**Background**

Our research group studies how small machines can move on water the way a water strider does. Walking and rowing robots stop at floating weed, foam and booms. We need a small robot that stands on the surface of still, fresh water in an indoor tank and leaps from it, again and again, without being picked up between leaps. We will build it for our own experiments, five a year.

**Goals**

- A leap that rises 100 mm and lands 250 mm further on, with the whole robot clear of the water.
- A leap at least every 5 seconds while the current is on.
- Cutting the current stops the robot, and it then stays still without leaping.
- It survives its own landings.
- It travels straight ahead. Steering and payload are not needed.

**Constraints**

- Mass 11 g, not counting the supply, its switch and its plug.
- Power comes from a 4.5 V bench supply through a thin tether. The robot may draw 0.5 W.
- Whatever pushes on the water must bear a thrust of 1 N on each side of the robot.
- With its moving parts anywhere in their travel, it must fit through the 300 mm square hatch in the tank's cover.
- Materials and bought parts should cost no more than 250 euros a robot.
- The maker is a university fine-mechanics workshop with one technician. There is no money for moulds or other tools that serve a single part.
- Parts that wear must be replaceable at the bench without scrapping the frame.

The designer's answer:

**Energy before shape**

Lifting 11 g by 100 mm takes 11 mJ, before any forward speed and before the water takes its share. I expect a stroke on water to last a tenth of a second at most, and 0.5 W for that long is 50 mJ at the terminals. Motor, gears and water would leave only a fraction of it, so a motor that drives the stroke directly falls short. I let the motor wind springs over a few seconds and release them at once.

Each of two legs gets an extension spring of 0.5 mm stainless wire with 32 coils and a rate of 0.9 N/mm. It is stretched 3.4 mm with the leg parked and 10.9 mm wound, so it gives 0.45 × (10.9² − 3.4²) = 48 mJ. Two give almost 100 mJ, which is generous on paper, but much of it goes into the legs' own speed and into stirring water.

The robot must stand without getting wet. A hull would cling to the water as it leaves. Flat supports could be 1 mm ABS, but the 69 cm² I want would weigh 7 g. Water-repellent nickel foam, 1.6 mm thick and 250 g/m², weighs 1.7 g for that area. I use one heart-shaped support in front and two 60 × 30 mm pads behind. Evenly loaded, 12.6 g on 69 cm² presses a dimple 1.8 mm deep, where a repellent edge holds back about 3.8. How evenly the supports are loaded has to be worked out. The foam is laser-cut first and treated afterwards, so that its edges repel water too.

The paddles are the same foam, about 9 cm² each. Water at 1 N, acting 11 mm under the rod, would put 11 / (39 × 1.6² / 6) = 0.66 MPa in bare foam, and I expect it to yield at 0.2 to 0.5. So each blade leans on two wire staples, whose four legs carry the bending at about 55 MPa if they share it evenly.

The leg is a 1.3 mm carbon rod, 103 mm long. With 1 N at the blade's middle, 75 mm beyond its socket, it sees 75 / 0.216 = 347 MPa. I take 1200 MPa as its strength. A steel rod of that size would weigh 1.07 g instead of 0.21 g. The rods droop 6 degrees, so the blades reach the water earlier in the stroke, and the deck is pitched 20 degrees nose up to turn some thrust upward.

**Two legs, one moment**

Two motors would allow steering, which nobody asked for. A second motor adds 1.3 g and a second gear train about 1.5 g, a quarter of the mass allowance. The legs would also need some way to fire together. One motor driving one cross shaft is lighter and cheaper, and the 250 euros push the same way.

Each end of the cross shaft carries a pinion with six of its eight teeth, which winds a 26-tooth crown gear on the leg. When the gap comes round, the spring takes the leg back through 89 degrees. A latch with its own actuator would do this too, but it costs mass and wiring. The weakness of a plain gap is that the last teeth drag off one another, and unequal wear would part the legs at different moments. I make the last tooth a rounded cam that climbs a shoulder on the crown gear. Once past centre, the springs push the shaft onward, and 25 degrees of free play in its driving wheel let it run ahead. Both legs then come free together.

Two legs at a peak of 42 N mm, through 26:8, need 26 N mm at the cross shaft. With friction I estimate 33, and 39 as the cams climb. A 6 mm coreless motor gives 0.045 N mm at 67,000 rpm. The worm and five spur meshes make 4147:1. If the worm passes 0.45 and the rest 0.53, the shaft gets 0.045 × 4147 × 0.45 × 0.53 = 45 N mm. That margin is thin, and it depends on PTFE grease on every tooth and bore. An all-spur train would lose less, but the wound springs could drive it backwards. The worm's 6 degree lead angle is just under the friction angle of about 7.

Moulds are ruled out, so the spur gears are turned and hobbed from acetal bar and the crown gears are milled; the worm is turned nylon with a milled thread. Whatever turns runs in plain bores, since ball bearings would eat the budget. Most shafts are bought ground carbon rod, 1 and 2 mm. The cross shaft is aluminium because it carries flats, journals and overhung gears in one piece.

**Catching a spent leg**

On water, I expect the paddle to have lost much of its speed when the stroke ends. A shot in air leaves perhaps 35 mJ in each leg. A tail on the polycarbonate arm meets a polyurethane block 2.4 mm square and 3 mm long, loaded end-on and backed by a 3 × 1 mm carbon flat. A hard stop would pass the whole blow to rod and socket. The parked rod stands 18 degrees short of the rear pad; I estimate that it swings on by about 14 in air, and by 16 if the springs store a third more. The damping behind both figures is unproven, so the legs are first fired on water, and the first shot in air should be filmed.

**Frame, building and repair**

The frame is milled from ABS sheet. Aluminium of the same thickness would weigh more than 2.5 times as much, and ABS joins with solvent cement. The deck and gearbox walls are 1 mm thick, with thicker pads under the pivots. Inner corners that take a square mate get a drilled relief. All shaft holes in a wall are drilled in one set-up, so the centre distances hold. A boom runs back to a crossbar that anchors both springs, and a bridge ties the boom to the walls.

A landing from 100 mm, stopped in 10 mm of water, averages eleven times the weight, 1.4 N over all the feet. I allow 1 N on any one foot and put a tapered ABS sole under the foam at each.

The gearbox is built lying on its left wall: shafts, bridge, motor cradle and greased gears go in, then the right wall comes down. The shafts are glued from outside, and the motor is run briefly before the glue sets. The legs drop onto their pins in the deck, the gearbox is lowered in, the struts slide on from the front, and springs and foam follow. Last, a nylon grub screw is set under each crown gear's rim, through a 3.5 mm hole in the front support, to back the mesh. To change worn release gears, the pivot pin is pushed out downward; the crown gear slides out and the pinion pulls off its shaft.

Epoxy would tie the motor to the frame for good, so a bead of neutral-cure silicone along the front half of the cradle's lower rim holds it. A landing at eleven times its weight pulls with 0.14 N and the worm with as much again; 7 mm² of silicone hold 0.7 N even at 0.1 MPa. To change the motor, the legs are parked, its leads unsoldered and the bead cut. It is then drawn down out of the cradle with its worm, which turns the worm wheel as a rack would.

Two 0.7 mm leads run back along the walls, epoxied to them, and change to 0.2 mm enamelled wire for the tether. No cable crosses a joint. A slide switch and a two-pole plug stay at the bench end.

**Against the brief**

- Leap of 100 mm by 250 mm: I expect a miss. My estimate is about 50 mm up and 120 mm along, possibly landing nose down. That is half the energy needed: stronger springs and slower gears can add a third within the 5 s, at the cams' expense, and reworked paddles must bring the rest. To be tested on the first robot. The parked paddles hang 39 mm under the water line, so a 50 mm rise barely clears them. If the robot doesn't land on its feet, its balance must change.
- A leap every 5 s: to be tested. At the motor's working speed the cross shaft turns at 97.5 degrees/s, so a cycle takes 3.7 s, but a third more reduction for the stronger springs makes it 4.9 s.
- Stopping and staying still: to be tested. The worm's margin is small and the motor's own friction must help. Once the cams pass centre, nothing stops that leap.
- Landings: to be tested. A flat landing from full height comes near the foam's yield; if samples give way, the soles must reach further under it.
- Straight travel: to be tested. Both legs share one shaft and one phase.
- Mass of 11 g: missed. Frame 7.8, gears 1.5, legs 2.2 and springs with ties 1.1 make 12.6 g. The frame must lose 1.6 g and whatever the stronger springs and the screws add. Motor and foam are 3 g of it, shafts, pins and other small parts 0.8 g, so its 4 g of ABS must lose 40% for the 1.6 g alone; how thin the sheets can be before the gears spread or a foot breaks has to be worked out. Leads, tether and glue still have to be weighed and added.
- 4.5 V and 0.5 W: missed for the few milliseconds in which the supply's own output capacitor empties at switch-on, which call for a soft start, and otherwise not shown. Left to itself, the motor would draw more at each start, so I set the bench supply's current limit at 0.11 A, and 4.5 × 0.11 = 0.495 W. That leaves 1% for the supply's error, so the limit must be set with a calibrated meter. Winding is estimated to take the same 0.11 A, and a motor that needs more will wind slower or stall. Whether it still starts against wound springs and carries the cams past centre has to be tested.
- 1 N a side: met by hand calculation for the rod (347 of 1200 MPa), the arm beside the crown gear (23 of about 60) and the ribs (55 of about 190). The foam, the glued joints and the pivots are to be tested.
- 300 mm hatch: met. The widest span is 256 mm with the legs square, and the greatest length about 185 mm with them forward.
- 250 euros: not costed; materials and bought parts must be priced before release. One motor, plain bores and gears cut from bar serve it.
- No tools for a single part: to be tested. There are no moulds. Sharp-cornered bores in the cross shaft's driving wheel and the release pinions would each need a broach, so their corners have a radius of 0.25 mm, for a standard 0.5 mm end mill with 6 mm of reach. That leaves 0.02 mm of acetal in each corner. The driving wheel has 0.027 mm of play there; the pinions, which are pressed on, bite 0.03 mm, against 0.035 at the other pressed gears. The groove of the worm's thread has 20 degree flanks and is 0.3 mm wide at its root, as a standard 40 degree engraving cutter with a 0.3 mm tip leaves it. Samples of all three have to be tried.
- Replaceable wearing parts: met for the release gears, the motor and its worm, missed for the other gears, which are shut between glued walls, and for the walls' own bores, in which the cross shaft turns: they need replaceable bushes. The right wall must be screwed on, with no glue on its shafts and no deck slot or strut to keep it from coming off sideways; this adds weight. Whether a new buffer bonds to its old pin must be tried.

Two more things stay open. The cams bear harder than acetal's first yield, so they will bed in, and their life is unknown: a broader nose or a harder material must bring the load under yield. There is no slip clutch, so nobody may hold a leg while it winds; the group has yet to say whether it can work that way, and if not, a clutch must be added.

The model that follows still lacks the stronger springs, the slower gears, the reworked paddles, the lighter frame, the milder cams, the bushes, the screwed-on wall and the soft start. All of them hold up its release.

design.py (build123d, millimetres) builds the pieces and their assembly, and ends with product, the parts list, where each made piece names the folder of its shop programs. Its other words: bodies: what moves as one, the first standing still; joins: how the copies of a body hold; joints: a tree, each at 0 in the pose drawn; lifted: off the floor for this move; stops: copies that meet at the end of a range; couples: gears, screws, belts and cables; followers: pushed along until they touch; springs: their two ends; cables: drawn only; order: each copy with the way it comes from, and how far; show: about six seconds of the product at work; slack: loose by nature, but captive; digs: goes into the ground; in_place: wound, tied or threaded where it sits; yearly: how many are made in a year; spec: the ratings, loads, sizes and flows of such a product; drives: what moves each axis; balances: it walks, flies, swims or balances. Part 1 of 2:

FILE: design.py
import math

from build123d import *


# Water strider jumping robot. x is to its right, y forward. It is drawn afloat, with the water at z = 8 and its paddles dipping to z = 0.
# The frame's heights are over the underside of the soles under its three supports.
# Deck coordinates: x across, y ahead of the leg pivots, z above the deck's top face.


def toward(start, length, angle):
    """The point at a distance from start, at an angle from the first axis to the second."""
    return (start[0] + length * math.cos(math.radians(angle)), start[1] + length * math.sin(math.radians(angle)))


# ---- Attitude
PITCH = 20  # jumping angle: the legs swing in a plane pitched nose up
DECK_HEIGHT = 17.5  # at the leg pivots
SOLES_Z = 5.3  # how far the paddles reach under the soles, as the legs stand
AFLOAT, DECK_ON_SOLES = Pos(0, 0, SOLES_Z), Pos(0, -1, DECK_HEIGHT) * Rot(PITCH, 0, 0)
DECK = AFLOAT * DECK_ON_SOLES


def on_deck(x, y, z):
    return list((DECK * Pos(x, y, z)).position)


def in_side_view(y, z):
    return tuple((DECK_ON_SOLES * Pos(0, y, z)).position)[1:]


# ---- Fits
GLUE_GAP = 0.05
RUNNING = 0.05
PRESS = 0.02
REAMED_GAP = 0.02  # round a glued shaft or pin of 2 mm, whose hole can be reamed
LEAD_IN = 0.2
CORNER_R = 0.6  # inside corners of the milled plates
RELIEF_D = 1.05  # drilled into the inside corners that take a square mate
MILL_R = 0.25  # inside corners of the flatted bores, for a 0.5 end mill

# ---- Supports and paddles: open-cell nickel foam of 250 g/m2, blackened and made water-repellent after cutting.
FOAM = 1.6
SOLE_T, SOLE_L, SOLE_EYE_R, SOLE_TIP_R, SOLE_WAY = 1, 26, 3.2, 1, 26  # a tapered rib under the foam takes a landing to each foot
PEG_W, PEG_L = 3, 2.4  # each foot's peg in its sole
FOAM_TOP = SOLE_T + FOAM
PAD_W, PAD_L, PAD_R, PAD_GAP, PAD_FRONT = 30, 60, 13, 25, -29
PAD_X = (PAD_GAP + PAD_W) / 2
LOBE_R, LOBE_X, LOBE_Y = 17.5, 21, 43.5  # the heart's two lobes
HEEL_R, HEEL_X, HEEL_Y = 12, 14.5, 11
CLEFT_Y = 40
PADDLE_L, PADDLE_INNER, PADDLE_OUTER, PADDLE_CORNER, PADDLE_TOP = 39, 20, 24, 3, 2.2  # depths under the rod, and height over it
PADDLE_TIP = 1.5  # the rod is glued in a slit that ends short of the tip
STAPLE_WIRE, STAPLE_BEND, STAPLE_W, STAPLE_L = 0.8, 1.2, 10, 20  # a paddle rib: the water presses the foam onto its two legs, and its crown is glued along the rod
STAPLES, STAPLE_END = 2, 3  # to a blade, their legs evenly spaced; the first leg from the tip

# ---- Gears: (module, teeth, profile shift, tip diameter)
WORM_WHEEL = (0.3, 12, 0.3, 4.4)
FIRST_WHEEL, FIRST_PINION = (0.3, 27, -0.3, 8.5), (0.3, 10, 0.3, 3.8)
SECOND_WHEEL, SECOND_PINION = (0.3, 29, -0.3, 9.1), (0.3, 13, 0.3, 4.7)
THIRD_WHEEL = (0.3, 34, -0.3, 10.6)
LONG_PINION, LARGE_WHEEL = (0.5, 8, 0.3, 5.2), (0.5, 36, -0.3, 18.7)
SECTOR_PINION = (0.5, 8, 0.4, 5.25)
PRESSURE_ANGLE = 20
BACKLASH = 0.08  # all of it comes off the wheels and the incomplete gears
WORM_D, WORM_ROOT, WORM_L = 3.4, 2, 4.6  # a lead angle of 6 degrees
WORM_SPACE = 0.3  # the tip of a 40 degree engraving cutter, and so the space's width at its root: 0.11 of backlash, so that the centres may close by 0.14
WORM_LEAD = round(math.pi * WORM_WHEEL[0], 4)
WORM_CENTRES = 3.35
CROWN_TEETH, CROWN_D, CROWN_BORE_D = 26, 15, 13
CROWN_FLANK = 30  # the pinion rolls on this flank at radius 2.17
CROWN_DEPTH, CROWN_CENTRES = 1.2, 2.92  # tooth height, and the cross shaft over the roots: a contact ratio of 1.12, and 1.04 once the load has taken up the play
FLANK_R, FLANK_AT, VEE_UNDER = 2, 6.9, 0.04  # each flank is cut on an arc, so that it bears in mid face and no corner meets an entering tooth
LIVE_TEETH, GAP_FLAT = 6, 1.25  # a flat takes two of the incomplete gear's eight teeth away
FIRST_FLAT, PARK_PHASE = 2.45, -4.5  # the first tooth is topped; the parked crown's tooth waits that many degrees short of the cross shaft
# The release is a snap past centre. The last tooth is a round cam that rides up a shoulder on the crown gear until the springs push it onward.
# The cross shaft then flies ahead of its wheel and frees both legs at once, however each has worn, and the tips part unloaded
CAM_AT, CAM_R, CAM_FLANK, CAM_HALF = 2.12, 0.35, 35, 0.4  # the nose's centre and radius; its flanks' angle, and how far they reach to each side
SHOULDER_H, SHOULDER_FLANK, SHOULDER_R, SHOULDER_SET = 0.2, 60, 1, 0.4  # its height, its slope from upright, its blend, and the degrees by which it stands early
LOST_MOTION = 25  # degrees, between the output wheel and the cross shaft


def centres(pinion, wheel):
    return pinion[0] * (pinion[1] + wheel[1]) / 2


def root_d(gear):
    return gear[0] * (gear[1] - 2.5 + 2 * gear[2])


# ---- Legs
PIVOT_X, PIVOT_D, PIVOT_TOP_D, PIVOT_HEAD = 14.5, 2.5, 2, (3.5, 0.5)
# The parked rod is 18 degrees short of the rear pad, which leaves room for the buffer's travel and the rod's whip.
LEG_ANGLE, LEG_REST, LEG_STROKE = 13, -36, 89  # ahead of square: as drawn, parked (2.5 either way still picks up), and the stroke
ARM_Z, ARM_T, ARM_W, ARM_L, ARM_EYE, ARM_BLEND = 0.2, 2.5, 3, 19.5, 6.4, 1.2
ARM_ROOT_W = 5.8  # under the crown gear the arm widens into its eye, to this width at the pivot
ROD_D, ROD_L, ROD_DEPTH = 1.3, 103, 10
# Each rod slopes down from its socket, so that the blade meets the water 26 degrees ahead of square and works through 62 of the stroke.
DROOP = 6
ROD_FOOT = (ARM_L - ROD_DEPTH, ARM_Z + ARM_T / 2)  # the socket's floor: out from the pivot, and above the deck
ARM_WEDGE = ROD_DEPTH * math.tan(math.radians(DROOP))  # the arm's underside follows the rod
PADDLE_SLIT, PADDLE_FACE = ROD_D + 2 * GLUE_GAP, ROD_D / 2 + GLUE_GAP  # the slit's width, and the blade's front face ahead of the rod's axis
SPIGOT_D = 4  # the crown gear's hub in the arm's eye
FLOOR_Z, FLOOR_T = ARM_Z + ARM_T, 0.8
ROOT_Z = FLOOR_Z + FLOOR_T + 0.1
HUB_D, HUB_Z = 4.6, 3.8
COLLAR_D, COLLAR_T, END_FLOAT = 5.6, 1.5, 0.1
PIN_D, PIN_L, DRIVE_PIN_R = 1, 4, 5.7  # an ISO 2338 pin
TAIL_L, TAIL_W, TAIL_R = 5.9, 2.2, 0.4  # the arm's tail, under the crown gear, ends the stroke and parks the leg; its round corners spare the buffer
BUFFER_W, BUFFER_L = 2.4, 3
BUFFER_SINK = 0.1  # the block is drawn free; the spring presses the parked tail that far into it
STOP_W, STOP_T, STOP_R = 3, 1, 4.8  # the flat pin that backs the block's whole end, and their place along the tail
RIM_SCREW, RIM_SCREW_R, RIM_SCREW_WAY, RIM_GAP = (2, 0.4, 5), 7.2, 188, 0.03  # M2 x 0.4 x 5, under the mesh: it backs the crown gear's rim
DRIVER_HOLE = 3.5  # in the front support, in line with each rim screw; too small to let the water through
TIE_R, TIE_ANGLE, TIE_HOLE = 5.4, -33, 1.3
TIE_WIRE, TIE_BEND, TIE_L, TIE_FOOT, TIE_Z = 0.8, 1.2, 12, 0.4, 5.8
TIE_SLANT, TIE_APEX = 20, FLOOR_Z + FLOOR_T / 2  # the pull draws each hook to its apex, which lifts the tie off the teeth
TIE_RISE = TIE_Z - TIE_BEND - TIE_APEX
TIE_RUN = TIE_RISE * math.tan(math.radians(TIE_SLANT))

# ---- Gearbox: shaft places (ahead, above), each a centre distance from the last
CROSS_AT = (0, ROOT_Z + CROWN_CENTRES)
FOURTH_WAY, THIRD_WAY, SECOND_WAY, FIRST_WAY, WORM_WHEEL_WAY = 136, 57, -10, -24, -26
FOURTH_AT = toward(CROSS_AT, centres(LONG_PINION, LARGE_WHEEL), FOURTH_WAY)
THIRD_AT = toward(FOURTH_AT, centres(LONG_PINION, LARGE_WHEEL), THIRD_WAY)
SECOND_AT = toward(THIRD_AT, centres(SECOND_PINION, THIRD_WHEEL), SECOND_WAY)
FIRST_AT = toward(SECOND_AT, centres(FIRST_PINION, SECOND_WHEEL), FIRST_WAY)
WORM_WHEEL_AT = toward(FIRST_AT, centres(WORM_WHEEL, FIRST_WHEEL), WORM_WHEEL_WAY)
MOTOR_Y = WORM_WHEEL_AT[0] + WORM_CENTRES
INSIDE, WALL_T = 7, 1
STACK = INSIDE - 2 * END_FLOAT  # the length of each gear stack that fills the box from wall to wall
THIN_SHAFT, THIN_SHAFT_L, THICK_SHAFT, THICK_SHAFT_L = 1, 10, 2, 11
SPACER_BARREL, SPACER_END = 2.6, 1.5  # the second shaft's shoulders hold the walls apart at the top, and its cluster in its lane
HOLE_LEAD_IN = 0.15
WORM_WHEEL_FACE, WORM_WHEEL_HUB = 4.4, 2.4
FINE_FACE, COARSE_FACE, OUTPUT_FACE = 1.1, 1.2, 1.5
FIRST_SEAT, SECOND_SEAT, LONG_SEAT = (3, 2.8), (3.8, 1.2), (3.6, 2.7)  # (the wheel's bore, length); turned-down teeth bite like a knurl
SEAT_BITE = 0.07
PINION_PLAY = 0.1  # its wheel's grip closes a pinion's bore by 0.04
SECOND_PINION_L = 3.4
FIRST_COLLAR_D = 4.8
RECESS_D, WEB_T = 15, 0.6  # both large wheels are recessed on the right, down to a web
OUTPUT_HUB_D, OUTPUT_HUB_L = 4.6, 3.2
OUTPUT_HOLES, OUTPUT_HOLE_D, OUTPUT_HOLE_R = 6, 3.8, 5  # lightening holes
BARREL_D, BARREL_FLAT = 2.8, 1.05  # the output wheel's bore and lugs, in which the cross shaft runs; flats are measured from the axis
JOURNAL_D, STUB_D, STUB_FLAT, STUB_X = 2, 1.5, 0.6, 5.7
SECTOR_L = 5.2
SHAFT_GRIP = 0.03
CROSS_ANGLE = 124  # how far the first tooth has turned past straight down
RELEASE_AT, PICK_UP_AT = 270 - CROSS_ANGLE, 325 - CROSS_ANGLE  # from there, the cam passes centre, and the first tooth takes hold
CROSS_SPEED = 30 * CROWN_TEETH / SECTOR_PINION[1]  # the legs wind at 30 degrees a second

# ---- Motor: 6 x 12 coreless
MOTOR_D, MOTOR_L, MOTOR_TOP, MOTOR_SHAFT = 6, 12, 14.2, 0.8
MOTOR_SHAFT_L = round(WORM_WHEEL_AT[1] + WORM_L / 2 - MOTOR_TOP, 1)  # the worm is pushed on until it is flush
TAG_X, TAG_D, TAG_L = 1.5, 0.7, 0.8
CRADLE_T, CRADLE_D, CRADLE_WING, CRADLE_BACK = 3, 7.4, 13.6, 12.4
CRADLE_LIP, CRADLE_LIP_D = 0.5, 5.2  # the motor stops on it
CRADLE_Z = MOTOR_TOP + CRADLE_LIP - CRADLE_T

# ---- Frame: white ABS sheet
DECK_T, BOSS_T = 1, 3
DECK_NOSE, DECK_NOSE_X, DECK_TAIL, DECK_LOBE_R, DECK_WAIST = 15.8, 8.5, -21.7, 3.3, (12, -5.5)
BOSS_R, BOSS_STOP_R, BOSS_TOE, BOSS_TOE_R = 2.6, 1.8, (5.4, -1.2), 2  # a pad under each pivot, stop pin and rim screw runs in under the wall
WELL_W, WELL_ENDS = 5.6, (-7.5, 12.5)  # the output wheel dips through the deck
WALL_FRONT, WALL_BACK, WALL_FRONT_H, WALL_CORNER_R = 17.4, -12.5, 20.5, 2.5
WALL_PEAK, WALL_SHOULDER = (-3, 27.9), (-11.5, 16.5)
WALL_TABS = ((-9.5, -5), (5, 10))
WINDOW_AT, WINDOW_L, WINDOW_H = (2.3, 14.3), 14.6, 6
POCKETS, POCKET_Z, POCKET_DEPTH, POCKET_R = ((-8, -2.5), (2.5, 15.8)), (1.8, 9.8), 0.5, 1.6  # in each wall's inner face, for lightness
BRIDGE_T, BRIDGE_H, BRIDGE_WING = 3, 4.5, 2  # it ties the boom to both walls, and holds them apart at the back
STRUT_T, RIB_T, RIB_BACK = 3, 1.2, 6.4
STRUT_X = INSIDE / 2 + WALL_T + GLUE_GAP + STRUT_T / 2
STRUT_FOOT, STRUT_BAR = (10, 16), 1.1
BOOM_W, BOOM_H, BOOM_PEG, BOOM_KEEL, BOOM_STUB = 3, 3.2, (-18, -14.5), 2, 1.2
BOOM_FRONT = WALL_BACK + BRIDGE_T
BAR_Y, BAR_SPAN, BAR_MID_W, BAR_END_W = -39, 35, 4.6, PEG_L  # BAR_Y is its straight rear edge
BAR_TOP, BAR_T, BAR_END_TOP, BAR_FLAT_X, BAR_FOOT_X = 10.2, 2, 7.2, 5, 13.5
BAR_PEG_X = BAR_SPAN / 2 - PEG_W
ANCHOR_X, ANCHOR_Y, ANCHOR_D, ANCHOR_PROUD = 2.9, -36.8, 1.8, 0.3
ANCHOR_FLANGE = (2.6, 0.4)  # the flanges flank the boom and centre the crossbar
ANCHOR_BODY, ANCHOR_GROOVE, ANCHOR_LIP, HOOK_Z = 2, (1.2, 1), 0.4, 5  # the spring's loop, 2.2 inside, passes the lip and leans 25 degrees in the groove (diameter, width)

# ---- Springs: 0.9 N/mm, 3.1 N parked and 9.8 N wound, when the loops bear 1300 MPa, under 0.6 of the wire's strength; 49 mJ and 42 mN m a leg
SPRING_D, SPRING_WIRE, SPRING_COILS, SPRING_STRETCH = 3.2, 0.5, 32, 7.5

# ---- Tether: the bench supply is left out, and the metre of wire to its plug is drawn short
LEAD_D, TETHER_D, LOOP_R = 0.7, 0.2, 3
SWITCH_AT, SWITCH_BODY, SWITCH_KNOB, SWITCH_THROW = (24, -134), (3.5, 8.5, 3.7), (4, 1.5, 1.5), 2  # an SS12D00 slide switch
SWITCH_PIN, SWITCH_PITCH = (4, 0.5, 0.3), 2.54
PLUG_AT, PLUG_BODY, PLUG_PITCH = (12, -150), (4.3, 4, 3.2), 1.25

LEG_PLACES = {side: DECK * Pos(side * PIVOT_X, 0, 0) * Rot(0, 0, 90 - side * (90 - LEG_ANGLE)) for side in (1, -1)}
ROD_PLACES = {side: place * Pos(ROD_FOOT[0], 0, ROD_FOOT[1]) * Rot(0, DROOP, 0) for side, place in LEG_PLACES.items()}
STOP_WAY, STOP_L = LEG_REST + 90, BOSS_T + BUFFER_W  # the way in which the right tail strikes, and the stop pin's length
STOP_AT = toward(toward((PIVOT_X, 0), STOP_R, LEG_REST + 180), TAIL_W / 2 - BUFFER_SINK + BUFFER_L + STOP_T / 2, STOP_WAY)
STOP_PLACES = {side: DECK * Pos(side * STOP_AT[0], STOP_AT[1], 0) * Rot(0, 0, 90 - side * (90 - STOP_WAY)) for side in (1, -1)}
RIM_SCREW_AT = toward((PIVOT_X, 0), RIM_SCREW_R, RIM_SCREW_WAY)
DRIVER_AT = tuple(Plane.XY.offset(SOLES_Z + SOLE_T + FOAM / 2).intersect(Axis(on_deck(*RIM_SCREW_AT, 0), DECK.z_axis.direction)))[:2]
ANCHOR_AT = [ANCHOR_X, ANCHOR_Y - ANCHOR_GROOVE[0] / 2, SOLES_Z + HOOK_Z]


def tie_line(leg_angle):
    """Where the right tie is hooked in its crown gear, and the way in which it points to its anchor."""
    hole, anchor = toward((PIVOT_X, 0), TIE_R, leg_angle + TIE_ANGLE), (DECK.inverse() * Pos(*ANCHOR_AT)).position
    return hole, math.degrees(math.atan2(anchor.Y - hole[1], anchor.X - hole[0]))


TIE_AT, TIE_WAY = tie_line(LEG_ANGLE)
TIE_EYE = on_deck(*toward(TIE_AT, TIE_L - TIE_WIRE / 2, TIE_WAY), TIE_APEX)
SPRING_L = round(math.dist(TIE_EYE, ANCHOR_AT), 1)


def mirrored(points):
    """A half outline and its mirror image about the second axis."""
    return [*points, *((-x, y) for x, y in reversed(points) if x)]


def corners(sketch, points):
    return [v for v in sketch.vertices() if any(math.dist((v.X, v.Y), p) < 0.001 for p in points)]


def tangent_way(centre, radius, point):
    """From a circle's centre to where a tangent from the point touches it, on the clockwise side."""
    return math.degrees(math.atan2(point[1] - centre[1], point[0] - centre[0]) - math.acos(radius / math.dist(centre, point)))


# ---- Foam pieces
def make_front_support():
    lean = tangent_way((HEEL_X, HEEL_Y), HEEL_R - LOBE_R, (LOBE_X, LOBE_Y))
    cleft = tangent_way((LOBE_X, LOBE_Y), LOBE_R, (0, CLEFT_Y)) + 360
    with BuildPart() as support:
        with BuildSketch() as heart:
            with BuildLine():
                Line((0, HEEL_Y - HEEL_R), (HEEL_X, HEEL_Y - HEEL_R))
                CenterArc((HEEL_X, HEEL_Y), HEEL_R, -90, 90 + lean)
                Line(toward((HEEL_X, HEEL_Y), HEEL_R, lean), toward((LOBE_X, LOBE_Y), LOBE_R, lean))
                CenterArc((LOBE_X, LOBE_Y), LOBE_R, lean, cleft - lean)
                Line(toward((LOBE_X, LOBE_Y), LOBE_R, cleft), (0, CLEFT_Y))
                mirror(about=Plane.YZ)
            make_face()
            fillet(corners(heart, [(0, CLEFT_Y)]), CORNER_R)
            with Locations(*((side * STRUT_X, sum(STRUT_FOOT) / 2) for side in (1, -1))):  # mortises for the struts
                Rectangle(STRUT_T + 2 * GLUE_GAP, STRUT_FOOT[1] - STRUT_FOOT[0] + 2 * GLUE_GAP, mode=Mode.SUBTRACT)
            with Locations(*mirrored([DRIVER_AT])):
                Circle(DRIVER_HOLE / 2, mode=Mode.SUBTRACT)
        extrude(amount=FOAM)
    return support.part


def make_rear_pad():
    with BuildPart() as pad:
        with BuildSketch():
            RectangleRounded(PAD_W, PAD_L, PAD_R)
            with Locations((BAR_SPAN / 2 + GLUE_GAP - PAD_X, BAR_Y - GLUE_GAP - PAD_FRONT + PAD_L / 2)):  # notch for the crossbar's foot
                Rectangle(PAD_W, BAR_END_W + 2 * GLUE_GAP, align=(Align.MAX, Align.MIN), mode=Mode.SUBTRACT)
        extrude(amount=FOAM)
    return pad.part


def make_paddle():
    """The rod lies along x, and the tip is at the origin. Both ends stand square to the deck."""
    outline = [(x - y * math.tan(math.radians(DROOP)), y) for x, y in ((0, PADDLE_TOP), (-PADDLE_L, PADDLE_TOP), (-PADDLE_L, -PADDLE_INNER), (0, -PADDLE_OUTER))]
    with BuildPart() as paddle:
        with BuildSketch() as blade:
            Polygon(*outline, align=None)
            chamfer(corners(blade, outline[-1:]), PADDLE_CORNER)
            with Locations((-PADDLE_TIP, 0)):
                Rectangle(PADDLE_L, PADDLE_SLIT, align=(Align.MAX, Align.CENTER), mode=Mode.SUBTRACT)
        extrude(amount=FOAM)
    return paddle.part


def make_paddle_rib():
    """A staple. Its crown lies along x, from the origin toward the leg's pivot."""
    with BuildPart() as rib:
        with BuildLine() as staple:
            FilletPolyline((0, -STAPLE_L), (0, 0), (-STAPLE_W, 0), (-STAPLE_W, -STAPLE_L), radius=STAPLE_BEND)
        with BuildSketch(Plane.XZ.offset(STAPLE_L)):
            Circle(STAPLE_WIRE / 2)
        sweep(path=staple.wire())
    return rib.part


# ---- Frame
def reliefs(points):
    with BuildSketch() as holes:
        with Locations(*points):
            Circle(RELIEF_D / 2)
    return holes.sketch


def belt(circles):
    """The outline round circles (centre, radius) that are listed anticlockwise."""
    pairs = list(zip(circles, circles[1:] + circles[:1]))
    ways = [tangent_way(a, ra - rb, b) for (a, ra), (b, rb) in pairs]
    with BuildSketch() as outline:
        with BuildLine():
            for k, ((a, ra), (b, rb)) in enumerate(pairs):
                CenterArc(a, ra, ways[k - 1], (ways[k] - ways[k - 1]) % 360)
                Line(toward(a, ra, ways[k]), toward(b, rb, ways[k]))
        make_face()
    return outline.sketch


def make_sole():
    """One shape for all four feet; on two of them it is turned over."""
    with BuildPart() as sole:
        with BuildSketch():
            add(belt([((0, 0), SOLE_EYE_R), (toward((0, 0), SOLE_L, SOLE_WAY - 90), SOLE_TIP_R)]))
            mortise = Rectangle(PEG_W + GLUE_GAP, PEG_L + GLUE_GAP, mode=Mode.SUBTRACT)
            add(reliefs([(v.X, v.Y) for v in mortise.vertices()]), mode=Mode.SUBTRACT)
        extrude(amount=SOLE_T)
    return sole.part


def make_deck():
    pivot, nose = (PIVOT_X, 0), (DECK_NOSE_X, DECK_NOSE)
    back = -tangent_way(pivot, DECK_LOBE_R, (DECK_WAIST[0], -DECK_WAIST[1]))
    near, far = (toward(STOP_AT, end * STOP_W / 2, LEG_REST) for end in (1, -1))  # the stop pin's edges
    side = tangent_way(pivot, DECK_LOBE_R - BOSS_STOP_R, near)
    with BuildPart() as deck:
        with BuildSketch():
            with BuildLine():
                Polyline((0, DECK_TAIL), (BOOM_W / 2, DECK_TAIL), DECK_WAIST, toward(pivot, DECK_LOBE_R, back))
                CenterArc(pivot, DECK_LOBE_R, back, side - back)
                Line(toward(pivot, DECK_LOBE_R, side), toward(near, BOSS_STOP_R, side))
                CenterArc(near, BOSS_STOP_R, side, STOP_WAY - side)
                # The wall behind the stop pin stands 0.5 out into the corner between the crown gear's rim and the deck's edge
                Polyline(toward(near, BOSS_STOP_R, STOP_WAY), toward(far, BOSS_STOP_R, STOP_WAY), nose, (0, DECK_NOSE))
                mirror(about=Plane.YZ)
            make_face()
        extrude(amount=-DECK_T)
        with BuildSketch():
            add(belt([(pivot, BOSS_R), (near, BOSS_STOP_R), (far, BOSS_STOP_R), (BOSS_TOE, BOSS_TOE_R)]))
            mirror(about=Plane.YZ)
        extrude(amount=-BOSS_T)
        with BuildSketch():
            with Locations(*mirrored([pivot])):
                Circle(PIVOT_D / 2)
            for hand, at in zip((1, -1), mirrored([STOP_AT])):
                with Locations(at):
                    SlotCenterToCenter(STOP_W, STOP_T + 2 * GLUE_GAP, rotation=hand * LEG_REST)
            with Locations(*mirrored([RIM_SCREW_AT])):
                Circle(RIM_SCREW[0] / 2)
            for rear, fore in WALL_TABS:
                with Locations(*mirrored([((INSIDE + WALL_T) / 2, (rear + fore) / 2)])):
                    SlotCenterToCenter(fore - rear, WALL_T + 2 * GLUE_GAP, rotation=90)
            with Locations((0, sum(BOOM_PEG) / 2)):  # for the boom's peg
                SlotCenterToCenter(BOOM_PEG[1] - BOOM_PEG[0], BOOM_W + GLUE_GAP, rotation=90)
            with Locations((0, sum(WELL_ENDS) / 2)):
                RectangleRounded(WELL_W, WELL_ENDS[1] - WELL_ENDS[0], CORNER_R)
        extrude(amount=-BOSS_T, mode=Mode.SUBTRACT)
        chamfer([e for e in deck.edges().group_by(Axis.Z)[0].filter_by(GeomType.CIRCLE) if math.isclose(e.radius, PIVOT_D / 2)], LEAD_IN)
    return deck.part


def gearbox_wall(second_shaft):
    """Drawn from the right, with its inner face on top. Each hole's lead-in also traps the glue, which comes from outside."""
    front = [(CRADLE_WING, CRADLE_Z + z) for z in (0, CRADLE_T + GLUE_GAP)]
    back = [(BOOM_FRONT, BRIDGE_H - BRIDGE_WING + z) for z in (0, BRIDGE_WING + GLUE_GAP)]
    shafts = ((WORM_WHEEL_AT, THIN_SHAFT), (FIRST_AT, THIN_SHAFT), (SECOND_AT, second_shaft), (THIRD_AT, THICK_SHAFT), (FOURTH_AT, THICK_SHAFT))
    with BuildPart() as wall:
        with BuildSketch() as side:
            Polygon((WALL_BACK, 0), (WALL_FRONT, 0), (WALL_FRONT, WALL_FRONT_H), WALL_PEAK, WALL_SHOULDER, align=None)
            fillet(corners(side, [WALL_PEAK, WALL_SHOULDER]), WALL_CORNER_R)
            for rear, fore in WALL_TABS:
                with Locations((rear, -DECK_T)):
                    Rectangle(fore - rear, DECK_T, align=Align.MIN)
            with Locations(front[0]):
                Rectangle(WALL_FRONT, CRADLE_T + GLUE_GAP, align=Align.MIN, mode=Mode.SUBTRACT)
            with Locations(back[0]):
                Rectangle(2 * BRIDGE_T, BRIDGE_WING + GLUE_GAP, align=(Align.MAX, Align.MIN), mode=Mode.SUBTRACT)
            add(reliefs([*front, *back, *((y, 0) for tab in WALL_TABS for y in tab)]), mode=Mode.SUBTRACT)
            with Locations(WINDOW_AT):
                RectangleRounded(WINDOW_L, WINDOW_H, 1, mode=Mode.SUBTRACT)
        extrude(amount=WALL_T)
        with BuildSketch(Plane.XY.offset(WALL_T)):
            for rear, fore in POCKETS:
                with Locations(((rear + fore) / 2, sum(POCKET_Z) / 2)):
                    RectangleRounded(fore - rear, POCKET_Z[1] - POCKET_Z[0], POCKET_R)
        extrude(amount=-POCKET_DEPTH, mode=Mode.SUBTRACT)
        for at, d in ((CROSS_AT, JOURNAL_D), *((at, d + (REAMED_GAP if d == THICK_SHAFT else GLUE_GAP)) for at, d in shafts)):
            with Locations((*at, WALL_T)):
                CounterSinkHole(d / 2, d / 2 + HOLE_LEAD_IN, counter_sink_angle=90)
    return wall.part


def make_left_gearbox_wall():
    return gearbox_wall(THICK_SHAFT)


def make_right_gearbox_wall():
    with BuildPart() as wall:
        mirror(gearbox_wall(SPACER_END), about=Plane.YZ)
    return wall.part


def make_wall_bridge():
    """Drawn from behind. It straddles the boom's nose, and its wings lie in the walls' notches."""
    notch, armpit, tip = ((BOOM_W + GLUE_GAP) / 2, BOOM_H + GLUE_GAP), (INSIDE / 2, BRIDGE_H - BRIDGE_WING), INSIDE / 2 + WALL_T
    with BuildPart() as bridge:
        with BuildSketch():
            Polygon(*mirrored([notch, (notch[0], 0), (INSIDE / 2, 0), armpit, (tip, armpit[1]), (tip, BRIDGE_H)]), align=None)
            add(reliefs(mirrored([notch, armpit])), mode=Mode.SUBTRACT)
        extrude(amount=BRIDGE_T)
    return bridge.part


def make_motor_cradle():
    """A ring for the motor, drawn from below. Its tongue holds the walls apart at the front; its wings seat in their notches, which sets the worm's mesh."""
    tongue, wing, front = INSIDE / 2, CRADLE_WING - MOTOR_Y, WALL_FRONT - MOTOR_Y
    with BuildPart() as cradle:
        with BuildSketch() as plan:
            Circle(CRADLE_D / 2)
            Polygon(*mirrored([(tongue, CRADLE_BACK - MOTOR_Y), (tongue, wing), (tongue + WALL_T, wing), (tongue + WALL_T, front)]), align=None)
            fillet(corners(plan, mirrored([(math.sqrt(CRADLE_D ** 2 / 4 - front ** 2), front)])), CORNER_R)
            add(reliefs(mirrored([(tongue, wing)])), mode=Mode.SUBTRACT)
        extrude(amount=CRADLE_T)
        with Locations((0, 0, CRADLE_T)):
            CounterBoreHole(CRADLE_LIP_D / 2, (MOTOR_D + GLUE_GAP) / 2, CRADLE_T - CRADLE_LIP)
    return cradle.part


def make_front_strut():
    """Drawn in side view. Its jaw slides over the deck's nose, along the gearbox wall, and shows on top as a rib; its foot stands on a sole."""
    jaw, (heel, toe) = DECK_T + 2 * GLUE_GAP, STRUT_FOOT
    leg = [(heel, FOAM_TOP), (toe, FOAM_TOP), in_side_view(WALL_FRONT, GLUE_GAP - jaw), in_side_view(RIB_BACK, GLUE_GAP - jaw)]
    foot = [(heel, SOLE_T), (toe - PEG_L, SOLE_T), (toe - PEG_L, 0), (toe, 0)]
    with BuildSketch() as window:
        Polygon(*leg, align=None)
        offset(amount=-STRUT_BAR, kind=Kind.INTERSECTION)
        fillet(window.vertices(), STRUT_BAR)
    with BuildPart() as strut:
        with BuildSketch():
            Polygon(leg[0], *foot, *leg[1:3], in_side_view(WALL_FRONT, RIB_T), in_side_view(RIB_BACK, RIB_T), leg[3], align=None)
            with Locations(in_side_view(0, GLUE_GAP - jaw / 2)):
                SlotCenterToCenter(2 * DECK_NOSE, jaw, rotation=PITCH, mode=Mode.SUBTRACT)
            add(reliefs([foot[1]]), mode=Mode.SUBTRACT)
            add(window.sketch, mode=Mode.SUBTRACT)
        extrude(amount=STRUT_T)
    return strut.part


def make_tail_boom():
    """Drawn in side view: a nose between the walls, a peg into the deck, and a step for the crossbar."""
    front, seat = BAR_Y + BAR_MID_W + GLUE_GAP, BAR_TOP - BAR_T
    nose = [in_side_view(*p) for p in ((DECK_TAIL - 1, 0), (BOOM_PEG[0], 0), (BOOM_PEG[0], -DECK_T), (BOOM_PEG[1], -DECK_T), (BOOM_PEG[1], 0), (BOOM_FRONT, 0), (BOOM_FRONT, BOOM_H), (WALL_BACK, BOOM_H))]
    tail = [(front, BAR_TOP), (front, seat), (BAR_Y - BOOM_STUB, seat), (BAR_Y - BOOM_STUB, seat - BOOM_KEEL), (front, seat - BOOM_KEEL)]
    with BuildPart() as boom:
        with BuildSketch():
            Polygon(*nose, *tail, align=None)
            add(reliefs([nose[1], nose[4], tail[1]]), mode=Mode.SUBTRACT)
        extrude(amount=BOOM_W)
    return boom.part


def make_crossbar():
    """An arch from pad to pad, drawn from the front: y is up, and z = 0 is its straight rear face."""
    under, half = BAR_TOP - BAR_T, BAR_SPAN / 2
    knee, shoulder = (BAR_FOOT_X, BAR_END_TOP - BAR_T), (BAR_PEG_X, SOLE_T)
    with BuildPart() as bar:
        with BuildSketch() as arch:
            Polygon(*mirrored([(BAR_FLAT_X, under), knee, (BAR_FOOT_X, SOLE_T), shoulder, (BAR_PEG_X, 0), (half, 0), (half, BAR_END_TOP), (BAR_FLAT_X, BAR_TOP)]), align=None)
            fillet(corners(arch, mirrored([knee])), CORNER_R)
            add(reliefs(mirrored([shoulder])), mode=Mode.SUBTRACT)
        extrude(amount=BAR_MID_W)
        with BuildSketch(Plane.XZ):
            Polygon(*mirrored([(half, 0), (half, BAR_END_W), (BAR_FOOT_X, BAR_END_W), (BOOM_W / 2, BAR_MID_W)]), align=None)
        extrude(amount=-BAR_TOP, mode=Mode.INTERSECT)
        with Locations(*(Plane((side * ANCHOR_X, BAR_TOP, ANCHOR_Y - BAR_Y), z_dir=(0, 1, 0)) for side in (1, -1))):
            Hole((ANCHOR_D + GLUE_GAP) / 2, BAR_T)
    return bar.part


# ---- Turned pieces: each is a half section (radius, z), revolved
def section(points):
    with BuildSketch(Plane.XZ) as half:
        Polygon(*points, align=None)
    return half.sketch


def bore_points(d, length):
    """A through bore from the top down, with a lead-in at the top."""
    return [(d / 2 + LEAD_IN, length), (d / 2, length - LEAD_IN), (d / 2, 0)]


def ring_points(d, bore, length):
    return [(d / 2, 0), (d / 2, length), *bore_points(bore, length)]


def pinion_points(gear, seat, bore, length):
    seat_r, shoulder = (seat[0] + SEAT_BITE) / 2, length - seat[1]
    return [(gear[3] / 2, 0), (gear[3] / 2, shoulder), (seat_r, shoulder), (seat_r, length - LEAD_IN), (seat_r - LEAD_IN / 2, length), *bore_points(bore, length)]


def tooth_spaces(gear, backlash=0.0):
    """All the involute spaces of a spur gear that has a tooth on +x."""
    module, teeth, shift, tip = gear
    angle = math.radians(PRESSURE_ANGLE)
    base, root, top = module * teeth / 2 * math.cos(angle), root_d(gear) / 2, tip / 2 + 0.05

    def flank(r, side):
        roll = math.acos(min(base / r, 1))
        half_tooth = (math.pi / 2 + 2 * shift * math.tan(angle) - backlash / module) / teeth + math.tan(angle) - angle - math.tan(roll) + roll
        return toward((0, 0), r, side * math.degrees(math.pi / teeth - half_tooth))

    start = max(base, root)
    radii = [start + (top - start) * (k / 5) ** 1.5 for k in range(6)]
    with BuildSketch() as space:
        with BuildLine():
            for side in (1, -1):
                Spline(*(flank(r, side) for r in radii))
                if root < base:
                    Line(flank(root, side), flank(base, side))
            ThreePointArc(flank(root, 1), (root, 0), flank(root, -1))
            Polyline(flank(top, 1), (top + module, 0), flank(top, -1))
        make_face()
    with BuildSketch() as spaces:
        with PolarLocations(0, teeth, start_angle=180 / teeth):
            add(space.sketch)
    return spaces.sketch


def spur_gear(gear, points, backlash=0.0):
    with BuildPart() as spur:
        revolve(section(points), Axis.Z)
        extrude(tooth_spaces(gear, backlash), amount=max(z for _, z in points), dir=(0, 0, 1), mode=Mode.SUBTRACT)
    return spur.part


def mill_turn(d, flat):
    """The angle from the middle of a bore's flat to where its milled corner runs into the round."""
    return math.degrees(math.acos((flat - MILL_R) / (d / 2 - MILL_R)))


def d_hole(d, flat, way=0):
    turn = mill_turn(d, flat)
    low, high = (toward((0, 0), d / 2 - MILL_R, way + side * turn) for side in (-1, 1))
    with BuildSketch() as hole:
        with BuildLine():
            CenterArc((0, 0), d / 2, way + turn, 360 - 2 * turn)
            CenterArc(low, MILL_R, way - turn, turn)
            Line(toward(low, MILL_R, way), toward(high, MILL_R, way))
            CenterArc(high, MILL_R, way, turn)
        make_face()
    return hole.sketch


WORM_WHEEL_HUB_L = (STACK - WORM_WHEEL_FACE) / 2
BLANKS = {
    "worm wheel": [(WORM_WHEEL_HUB / 2, 0), (WORM_WHEEL_HUB / 2, WORM_WHEEL_HUB_L), (WORM_WHEEL[3] / 2, WORM_WHEEL_HUB_L), (WORM_WHEEL[3] / 2, STACK - WORM_WHEEL_HUB_L),
                   (WORM_WHEEL_HUB / 2, STACK - WORM_WHEEL_HUB_L), (WORM_WHEEL_HUB / 2, STACK), *bore_points(THIN_SHAFT + RUNNING, STACK)],
    "first pinion": pinion_points(FIRST_PINION, FIRST_SEAT, THIN_SHAFT + PINION_PLAY, STACK),
    "second pinion": pinion_points(SECOND_PINION, SECOND_SEAT, THICK_SHAFT + PINION_PLAY, SECOND_PINION_L),
    "long pinion": pinion_points(LONG_PINION, LONG_SEAT, THICK_SHAFT + PINION_PLAY, STACK),
    "first wheel": ring_points(FIRST_WHEEL[3], FIRST_SEAT[0], FINE_FACE),
    "second wheel": ring_points(SECOND_WHEEL[3], SECOND_SEAT[0], FINE_FACE),
    "third wheel": ring_points(THIRD_WHEEL[3], LONG_SEAT[0], FINE_FACE),
    "fourth wheel": ring_points(LARGE_WHEEL[3], LONG_SEAT[0], COARSE_FACE),
    "output wheel": [(LARGE_WHEEL[3] / 2, 0), (LARGE_WHEEL[3] / 2, OUTPUT_FACE), (OUTPUT_HUB_D / 2, OUTPUT_FACE), (OUTPUT_HUB_D / 2, OUTPUT_HUB_L), (BARREL_FLAT, OUTPUT_HUB_L), (BARREL_FLAT, 0)],
    "incomplete gear": [(SECTOR_PINION[3] / 2, 0), (SECTOR_PINION[3] / 2, SECTOR_L), (STUB_FLAT, SECTOR_L), (STUB_FLAT, 0)],
    "first collar": ring_points(FIRST_COLLAR_D, FIRST_SEAT[0], FIRST_SEAT[1] - FINE_FACE),
    "fourth collar": ring_points(COLLAR_D, LONG_SEAT[0], LONG_SEAT[1] - COARSE_FACE),
    "pivot collar": ring_points(COLLAR_D, PIVOT_TOP_D, COLLAR_T),
    "worm": ring_points(WORM_D, MOTOR_SHAFT + GLUE_GAP, WORM_L),
}


def make_worm_wheel():
    return spur_gear(WORM_WHEEL, BLANKS["worm wheel"])


def make_first_pinion():
    return spur_gear(FIRST_PINION, BLANKS["first pinion"])


def make_second_pinion():
    return spur_gear(SECOND_PINION, BLANKS["second pinion"])


def make_long_pinion():
    return spur_gear(LONG_PINION, BLANKS["long pinion"])


def make_first_wheel():
    return spur_gear(FIRST_WHEEL, BLANKS["first wheel"], BACKLASH)


def make_second_wheel():
    return spur_gear(SECOND_WHEEL, BLANKS["second wheel"], BACKLASH)


def make_third_wheel():
    return spur_gear(THIRD_WHEEL, BLANKS["third wheel"], BACKLASH)


def large_wheel(name, hub_d):
    with BuildPart() as wheel:
        add(spur_gear(LARGE_WHEEL, BLANKS[name], BACKLASH))
        with BuildSketch(Plane.XY.offset(WEB_T)):
            Circle(RECESS_D / 2)
            Circle(hub_d / 2, mode=Mode.SUBTRACT)
        extrude(amount=OUTPUT_FACE, mode=Mode.SUBTRACT)
    return wheel.part


def make_fourth_wheel():
    return large_wheel("fourth wheel", COLLAR_D)


def lugged_bore():
    """The room that the cross shaft's two flats sweep as they run ahead. The two lugs that it leaves drive them."""
    turn, reach = mill_turn(BARREL_D, BARREL_FLAT), BARREL_D / 2 - MILL_R
    crest = BARREL_FLAT / math.cos(math.radians(LOST_MOTION / 2))  # each lug's, from the axis
    with BuildSketch() as bore:
        with BuildLine():
            for start, end in ((-LOST_MOTION, 180), (180 - LOST_MOTION, 360)):  # from one lug's flat to the other's
                first, last = toward((0, 0), reach, start + turn), toward((0, 0), reach, end - turn)
                Line(toward((0, 0), crest, start + LOST_MOTION / 2), toward(first, MILL_R, start))
                CenterArc(first, MILL_R, start, turn)
                CenterArc((0, 0), BARREL_D / 2, start + turn, end - start - 2 * turn)
                CenterArc(last, MILL_R, end - turn, turn)
                Line(toward(last, MILL_R, end), toward((0, 0), crest, end - LOST_MOTION / 2))
        make_face()
    return bore.sketch


def make_output_wheel():
    with BuildPart() as wheel:
        add(large_wheel("output wheel", OUTPUT_HUB_D))
        extrude(lugged_bore(), amount=OUTPUT_HUB_L, mode=Mode.SUBTRACT)
        with Locations((0, 0, OUTPUT_FACE)):
            with PolarLocations(OUTPUT_HOLE_R, OUTPUT_HOLES):
                Hole(OUTPUT_HOLE_D / 2, OUTPUT_FACE)
    return wheel.part


TOOTH_STEP = 360 / SECTOR_PINION[1]
GAP_WAY = (LIVE_TEETH + SECTOR_PINION[1] - 1) / 2 * TOOTH_STEP  # the middle of the gap, from the first tooth
CAM_WAY = (LIVE_TEETH - 1) * TOOTH_STEP
CAM_APEX = CAM_AT + CAM_R / math.sin(math.radians(CAM_FLANK))
CAM_HEEL = CAM_APEX - CAM_HALF / math.tan(math.radians(CAM_FLANK))


def make_incomplete_gear():
    with BuildSketch() as off_cam:
        Polygon((CAM_APEX, 0), (CAM_HEEL, -CAM_HALF), (SECTOR_PINION[3], -CAM_HALF), (SECTOR_PINION[3], CAM_HALF), (CAM_HEEL, CAM_HALF), align=None)
        fillet(corners(off_cam, [(CAM_APEX, 0)]), CAM_R)
    with BuildPart() as gear:
        add(spur_gear(SECTOR_PINION, BLANKS["incomplete gear"], BACKLASH))
        with BuildSketch():  # the gap that lets the leg go, the top of the first tooth, and the cam
            with Locations(Rot(0, 0, GAP_WAY) * Pos(GAP_FLAT, 0), (FIRST_FLAT, 0)):
                Rectangle(SECTOR_PINION[3], SECTOR_PINION[3], align=(Align.MIN, Align.CENTER))
            add(off_cam.sketch, rotation=CAM_WAY)
        extrude(amount=SECTOR_L, mode=Mode.SUBTRACT)
        extrude(d_hole(STUB_D, STUB_FLAT, GAP_WAY), amount=SECTOR_L, mode=Mode.SUBTRACT)
    return gear.part


def make_worm():
    """One start, right hand; a space lies on +x at half its length."""
    depth = (WORM_D - WORM_ROOT) / 2 + 0.05
    mouth = WORM_SPACE / 2 + depth * math.tan(math.radians(PRESSURE_ANGLE))
    one_turn = Solid.sweep(section([(WORM_ROOT / 2, -WORM_SPACE / 2), (WORM_ROOT / 2 + depth, -mouth), (WORM_ROOT / 2 + depth, mouth), (WORM_ROOT / 2, WORM_SPACE / 2)]).face(),
                           Wire([Edge.make_helix(WORM_LEAD, WORM_LEAD, WORM_ROOT / 2)]), is_frenet=True)
    with BuildPart() as worm:
        revolve(section(BLANKS["worm"]), Axis.Z)
        for turn in range(-3, 3):
            with Locations((0, 0, WORM_L / 2 + turn * WORM_LEAD)):
                add(one_turn, mode=Mode.SUBTRACT)
    return worm.part


CROWN_TOOTH_WAY = 180 + PARK_PHASE - LEG_REST  # the first tooth that is driven, from the leg
SPACE_WAYS = [CROWN_TOOTH_WAY + (k + 0.5 - LIVE_TEETH) * 360 / CROWN_TEETH for k in range(1, CROWN_TEETH)]

CAM_SPACE_WAY = SPACE_WAYS[0] - 360 / CROWN_TEETH - SHOULDER_SET


def flank_section(slope=CROWN_FLANK):
    """What a flank is revolved from, about its arc's centre. Its top part may slope more, as a shoulder."""
    foot, knee_z = (FLANK_R, ROOT_Z - VEE_UNDER), ROOT_Z + CROWN_DEPTH - SHOULDER_H
    knee = (FLANK_R - (knee_z - foot[1]) * math.tan(math.radians(CROWN_FLANK)), knee_z)
    head = toward(knee, CROWN_DEPTH, 90 + slope)
    with BuildSketch() as flank:
        Polygon((0, foot[1]), foot, knee, head, (0, head[1]), align=None)
        if slope != CROWN_FLANK:
            fillet(corners(flank, [knee]), SHOULDER_R)
    return flank.sketch


def crown_space(shoulder=0):
    """A tooth space on +x; shoulder: the side on which it has one."""
    with BuildPart() as space:
        with Locations((FLANK_AT, 0, ROOT_Z)):
            Box(CROWN_D - CROWN_BORE_D, 1.5 * FLANK_R, CROWN_DEPTH, align=(Align.CENTER, Align.CENTER, Align.MIN))
        for flank in (1, -1):
            centre = (FLANK_AT, flank * FLANK_R, 0)
            outline = flank_section(SHOULDER_FLANK if flank == shoulder else CROWN_FLANK)
            with BuildSketch(Plane(centre, x_dir=(1, 0, 0), z_dir=(0, -1, 0))):
                add(outline)
            revolve(axis=Axis(centre, (0, 0, 1)), mode=Mode.SUBTRACT)
    return space.part


def crown_gear(side):
    """The leg lies along +x, and z = 0 bears on the deck."""
    spigot, floor, top = (SPIGOT_D + PRESS) / 2, FLOOR_Z + FLOOR_T, ROOT_Z + CROWN_DEPTH
    space, cam_space = crown_space(), crown_space(side)
    with BuildPart() as crown:
        revolve(section([(PIVOT_D / 2 + LEAD_IN, 0), (spigot - LEAD_IN, 0), (spigot, LEAD_IN), (spigot, FLOOR_Z), (CROWN_D / 2, FLOOR_Z), (CROWN_D / 2, top), (CROWN_BORE_D / 2, top), (CROWN_BORE_D / 2, floor),
                         (HUB_D / 2, floor), (HUB_D / 2, HUB_Z), (PIVOT_D / 2, HUB_Z), (PIVOT_D / 2, LEAD_IN)]), Axis.Z)
        with Locations(*(Rot(0, 0, side * way) for way in SPACE_WAYS)):
            add(space, mode=Mode.SUBTRACT)
        with Locations(Rot(0, 0, side * CAM_SPACE_WAY)):
            add(cam_space, mode=Mode.SUBTRACT)
        with Locations((DRIVE_PIN_R, 0, floor)):
            Hole(PIN_D / 2)
        with Locations((*toward((0, 0), TIE_R, side * TIE_ANGLE), floor)):
            Hole(TIE_HOLE / 2)
    return crown.part


def make_right_crown_gear():
    return crown_gear(1)


def make_left_crown_gear():
    return crown_gear(-1)


def turned(points):
    with BuildPart() as piece:
        revolve(section(points), Axis.Z)
    return piece.part


def make_first_collar():
    return turned(BLANKS["first collar"])


def make_fourth_collar():
    return turned(BLANKS["fourth collar"])


def make_pivot_collar():
    return turned(BLANKS["pivot collar"])


CROSS_END = STUB_X + SECTOR_L + LEAD_IN
CROSS_HALF = [((STUB_D + SHAFT_GRIP) / 2 - LEAD_IN, CROSS_END), ((STUB_D + SHAFT_GRIP) / 2, CROSS_END - LEAD_IN), ((STUB_D + SHAFT_GRIP) / 2, STUB_X), ((JOURNAL_D - RUNNING) / 2 - 0.05, STUB_X), ((JOURNAL_D - RUNNING) / 2, STUB_X - LEAD_IN),
              ((JOURNAL_D - RUNNING) / 2, STACK / 2), ((BARREL_D - RUNNING) / 2 - 0.1, STACK / 2), ((BARREL_D - RUNNING) / 2, STACK / 2 - LEAD_IN)]


def make_cross_shaft():
    """The stubs' flats face +x, and keep both incomplete gears in phase. The output wheel drives the two flats on the barrel."""
    with BuildPart() as shaft:
        revolve(section([(0, CROSS_END), *CROSS_HALF, *((r, -z) for r, z in reversed(CROSS_HALF)), (0, -CROSS_END)]), Axis.Z)
        with Locations(*((STUB_FLAT + SHAFT_GRIP / 2, 0, side * (STUB_X + SECTOR_L)) for side in (1, -1))):
            Box(1, 3, 2 * SECTOR_L, align=(Align.MIN, Align.CENTER, Align.CENTER), mode=Mode.SUBTRACT)
        with Locations((0, 0, STACK / 2)):
            with PolarLocations(BARREL_FLAT - RUNNING / 2, 2):
                Box(1, 3, OUTPUT_HUB_L, align=(Align.MIN, Align.CENTER, Align.MAX), mode=Mode.SUBTRACT)
    return shaft.part


PIVOT_PIN = [(PIVOT_HEAD[0] / 2, -BOSS_T - PIVOT_HEAD[1]), (PIVOT_HEAD[0] / 2, -BOSS_T), ((PIVOT_D + PRESS) / 2, -BOSS_T), ((PIVOT_D + PRESS) / 2, 0), ((PIVOT_D - RUNNING) / 2, LEAD_IN),
             ((PIVOT_D - RUNNING) / 2, HUB_Z + END_FLOAT - LEAD_IN), ((PIVOT_D - RUNNING) / 2 - LEAD_IN / 3, HUB_Z + END_FLOAT), ((PIVOT_TOP_D + PRESS) / 2, HUB_Z + END_FLOAT),
             ((PIVOT_TOP_D + PRESS) / 2, HUB_Z + END_FLOAT + COLLAR_T), ((PIVOT_TOP_D + PRESS) / 2 - LEAD_IN, HUB_Z + END_FLOAT + COLLAR_T + LEAD_IN)]


def make_pivot_pin():
    """Both seats are knurled. It is pressed into the deck from below; the collar stops on its upper shoulder and leaves the leg its end float."""
    return turned([(0, PIVOT_PIN[0][1]), *PIVOT_PIN, (0, PIVOT_PIN[-1][1])])


SPACER_STEP = STACK / 2 - SECOND_PINION_L - END_FLOAT
SPACER_SHAFT = [(THICK_SHAFT / 2 - LEAD_IN, -THICK_SHAFT_L / 2), (THICK_SHAFT / 2, LEAD_IN - THICK_SHAFT_L / 2), (THICK_SHAFT / 2, -INSIDE / 2), (SPACER_BARREL / 2, -INSIDE / 2), (SPACER_BARREL / 2, SPACER_STEP),
                (THICK_SHAFT / 2, SPACER_STEP), (THICK_SHAFT / 2, INSIDE / 2), (SPACER_END / 2, INSIDE / 2), (SPACER_END / 2, THIN_SHAFT_L / 2 - LEAD_IN), (SPACER_END / 2 - LEAD_IN, THIN_SHAFT_L / 2)]


def make_spacer_shaft():
    """The second cluster's shaft; z = 0 is the middle of the gearbox."""
    return turned([(0, SPACER_SHAFT[0][1]), *SPACER_SHAFT, (0, SPACER_SHAFT[-1][1])])


ANCHOR_Z = HOOK_Z - ANCHOR_GROOVE[1] / 2 - ANCHOR_LIP
ANCHOR_SHOULDER, ANCHOR_L = BAR_TOP - BAR_T - ANCHOR_Z, BAR_TOP + ANCHOR_PROUD - ANCHOR_Z
ANCHOR_PIN = [(ANCHOR_BODY / 2, 0), (ANCHOR_BODY / 2, ANCHOR_LIP), (ANCHOR_GROOVE[0] / 2, ANCHOR_LIP), (ANCHOR_GROOVE[0] / 2, ANCHOR_LIP + ANCHOR_GROOVE[1]), (ANCHOR_BODY / 2, ANCHOR_LIP + ANCHOR_GROOVE[1]),
              (ANCHOR_BODY / 2, ANCHOR_SHOULDER - ANCHOR_FLANGE[1]), (ANCHOR_FLANGE[0] / 2, ANCHOR_SHOULDER - ANCHOR_FLANGE[1]), (ANCHOR_FLANGE[0] / 2, ANCHOR_SHOULDER),
              (ANCHOR_D / 2, ANCHOR_SHOULDER), (ANCHOR_D / 2, ANCHOR_L - LEAD_IN), (ANCHOR_D / 2 - LEAD_IN, ANCHOR_L)]


def make_spring_anchor():
    """Its flange stops under the crossbar, and the spring's loop lies in the groove."""
    return turned([(0, 0), *ANCHOR_PIN, (0, ANCHOR_L)])


# ---- Legs and springs
def make_socket_arm():
    """One shape for both legs. Its tail takes the leg's blow straight to the buffer."""
    with BuildPart() as arm:
        with BuildSketch() as plan:
            Circle(ARM_EYE / 2)
            Rectangle(ARM_L, ARM_W, align=(Align.MIN, Align.CENTER))
            Polygon((0, -ARM_ROOT_W / 2), (CROWN_D / 2, -ARM_W / 2), (CROWN_D / 2, ARM_W / 2), (0, ARM_ROOT_W / 2), align=None)
            Rectangle(TAIL_L, TAIL_W, align=(Align.MAX, Align.CENTER))
            fillet([v for v in plan.vertices() if math.isclose(math.hypot(v.X, v.Y), ARM_EYE / 2)], ARM_BLEND)
            fillet(plan.vertices().group_by(Axis.X)[0], TAIL_R)
            Circle(SPIGOT_D / 2, mode=Mode.SUBTRACT)
            with Locations((DRIVE_PIN_R, 0)):
                Circle((PIN_D + GLUE_GAP) / 2, mode=Mode.SUBTRACT)
        extrude(amount=ARM_T)
        with BuildSketch(Plane.XZ):
            Polygon((ROD_FOOT[0], 0), (ARM_L, -ARM_WEDGE), (ARM_L, 0), align=None)
        extrude(amount=ARM_W / 2, both=True)
        with Locations(Pos(ROD_FOOT[0], 0, ARM_T / 2) * Rot(0, 90 + DROOP, 0)):
            Cylinder((ROD_D + GLUE_GAP) / 2, ARM_L, align=(Align.CENTER, Align.CENTER, Align.MIN), mode=Mode.SUBTRACT)
    return arm.part


def make_spring_tie():
    """Its first hook turns in the crown gear, about z."""
    low, knee = TIE_APEX - TIE_BEND, 180 - TIE_SLANT
    hook, bend = (TIE_BEND, TIE_APEX), (TIE_BEND + TIE_RUN, TIE_APEX + TIE_RISE)
    with BuildPart() as tie:
        with BuildLine(Plane.XZ) as half:
            Line((TIE_BEND + TIE_FOOT, low), (TIE_BEND, low))
            CenterArc(hook, TIE_BEND, 270, knee - 270)
            Line(toward(hook, TIE_BEND, knee), toward(bend, TIE_BEND, knee))
            CenterArc(bend, TIE_BEND, knee, 90 - knee)
            Line((bend[0], TIE_Z), (TIE_L / 2, TIE_Z))
        with BuildSketch(Plane((TIE_BEND + TIE_FOOT, 0, low), z_dir=(-1, 0, 0))):
            Circle(TIE_WIRE / 2)
        sweep(path=half.wire())
        mirror(about=Plane.YZ.offset(TIE_L / 2))
    return tie.part


def make_spring():
    with BuildPart() as spring:
        with BuildSketch():
            Circle(SPRING_D / 2)
            Circle(SPRING_D / 2 - SPRING_WIRE, mode=Mode.SUBTRACT)
        extrude(amount=SPRING_L)
    return spring.part


# ---- Bought
def rod(d, length, chamfer_by=0.1):
    with BuildPart() as stock:
        Cylinder(d / 2, length, align=(Align.CENTER, Align.CENTER, Align.MIN))
        chamfer(stock.edges().filter_by(GeomType.CIRCLE), chamfer_by)
    return stock.part


def make_thin_shaft():
    return rod(THIN_SHAFT, THIN_SHAFT_L)


def make_thick_shaft():
    return rod(THICK_SHAFT, THICK_SHAFT_L, LEAD_IN)


def make_leg_rod():
    return rod(ROD_D, ROD_L)


def make_drive_pin():
    return rod(PIN_D, PIN_L)


def make_stop_pin():
    """The blow comes along +x."""
    with BuildPart() as pin:
        Box(STOP_T, STOP_W, STOP_L, align=(Align.CENTER, Align.CENTER, Align.MIN))
        chamfer(pin.edges().group_by(Axis.Z)[0], LEAD_IN)
    return pin.part


def make_buffer():
    """Its end at x = 0 is bonded to the stop pin; its sides stay free to bulge."""
    with BuildPart() as block:
        Box(BUFFER_L, BUFFER_W, BUFFER_W, align=(Align.MAX, Align.CENTER, Align.MIN))
    return block.part


def make_rim_screw():
    """A slotted grub screw with a flat point, DIN 551; its point is at z = 0."""
    d, _, length = RIM_SCREW
    with BuildPart() as screw:
        Cylinder(d / 2, length, align=(Align.CENTER, Align.CENTER, Align.MAX))
        chamfer(screw.edges().filter_by(GeomType.CIRCLE), d / 8)
        with Locations((0, 0, -length)):
            Box(d, 0.3, 0.8, align=(Align.CENTER, Align.CENTER, Align.MIN), mode=Mode.SUBTRACT)
    return screw.part


def make_motor_case():
    with BuildPart() as case:
        Cylinder(MOTOR_D / 2, MOTOR_L, align=(Align.CENTER, Align.CENTER, Align.MAX))
        chamfer(case.edges().filter_by(GeomType.CIRCLE), 0.2)
        Hole((MOTOR_SHAFT + RUNNING) / 2, MOTOR_L - 2)
        with Locations(*((side * TAG_X, 0, -MOTOR_L) for side in (1, -1))):
            Cylinder(TAG_D / 2, TAG_L, align=(Align.CENTER, Align.CENTER, Align.MAX))
    return case.part


def make_motor_rotor():
    with BuildPart() as rotor:
        with Locations((0, 0, 2 - MOTOR_L)):
            Cylinder(MOTOR_SHAFT / 2, MOTOR_L - 2 + MOTOR_SHAFT_L, align=(Align.CENTER, Align.CENTER, Align.MIN))
        chamfer(rotor.edges().sort_by(Axis.Z)[-1], 0.1)
    return rotor.part


def make_switch_case():
    """It lies on its side, with its three pins to -x."""
    with BuildPart() as case:
        Box(*SWITCH_BODY)
        with Locations((SWITCH_BODY[0] / 2, 0, 0)):
            Box(SWITCH_BODY[0], SWITCH_KNOB[1] + SWITCH_THROW, SWITCH_KNOB[2] + 2 * RUNNING, mode=Mode.SUBTRACT)
        with Locations((-SWITCH_BODY[0] / 2, 0, 0)):
            with GridLocations(0, SWITCH_PITCH, 1, 3):
                Box(*SWITCH_PIN, align=(Align.MAX, Align.CENTER, Align.CENTER))
    return case.part


def make_switch_slider():
    with BuildPart() as slider:
        Box(SWITCH_BODY[0] / 2 + SWITCH_KNOB[0], *SWITCH_KNOB[1:], align=(Align.MIN, Align.CENTER, Align.CENTER))
    return slider.part


def make_supply_plug():
    """A keyed two-pole plug of 1.25 pitch."""
    with BuildPart() as plug:
        Box(*PLUG_BODY, align=(Align.CENTER, Align.MAX, Align.MIN))
        with Locations((0, -PLUG_BODY[1], PLUG_BODY[2])):
            Box(2 * PLUG_PITCH, PLUG_BODY[1] * 1.5, 1.4, mode=Mode.SUBTRACT)
        with Locations(*(Plane((side * PLUG_PITCH / 2, -PLUG_BODY[1], 1), z_dir=(0, -1, 0)) for side in (1, -1))):
            Hole(0.3, 2.5)
    return plug.part
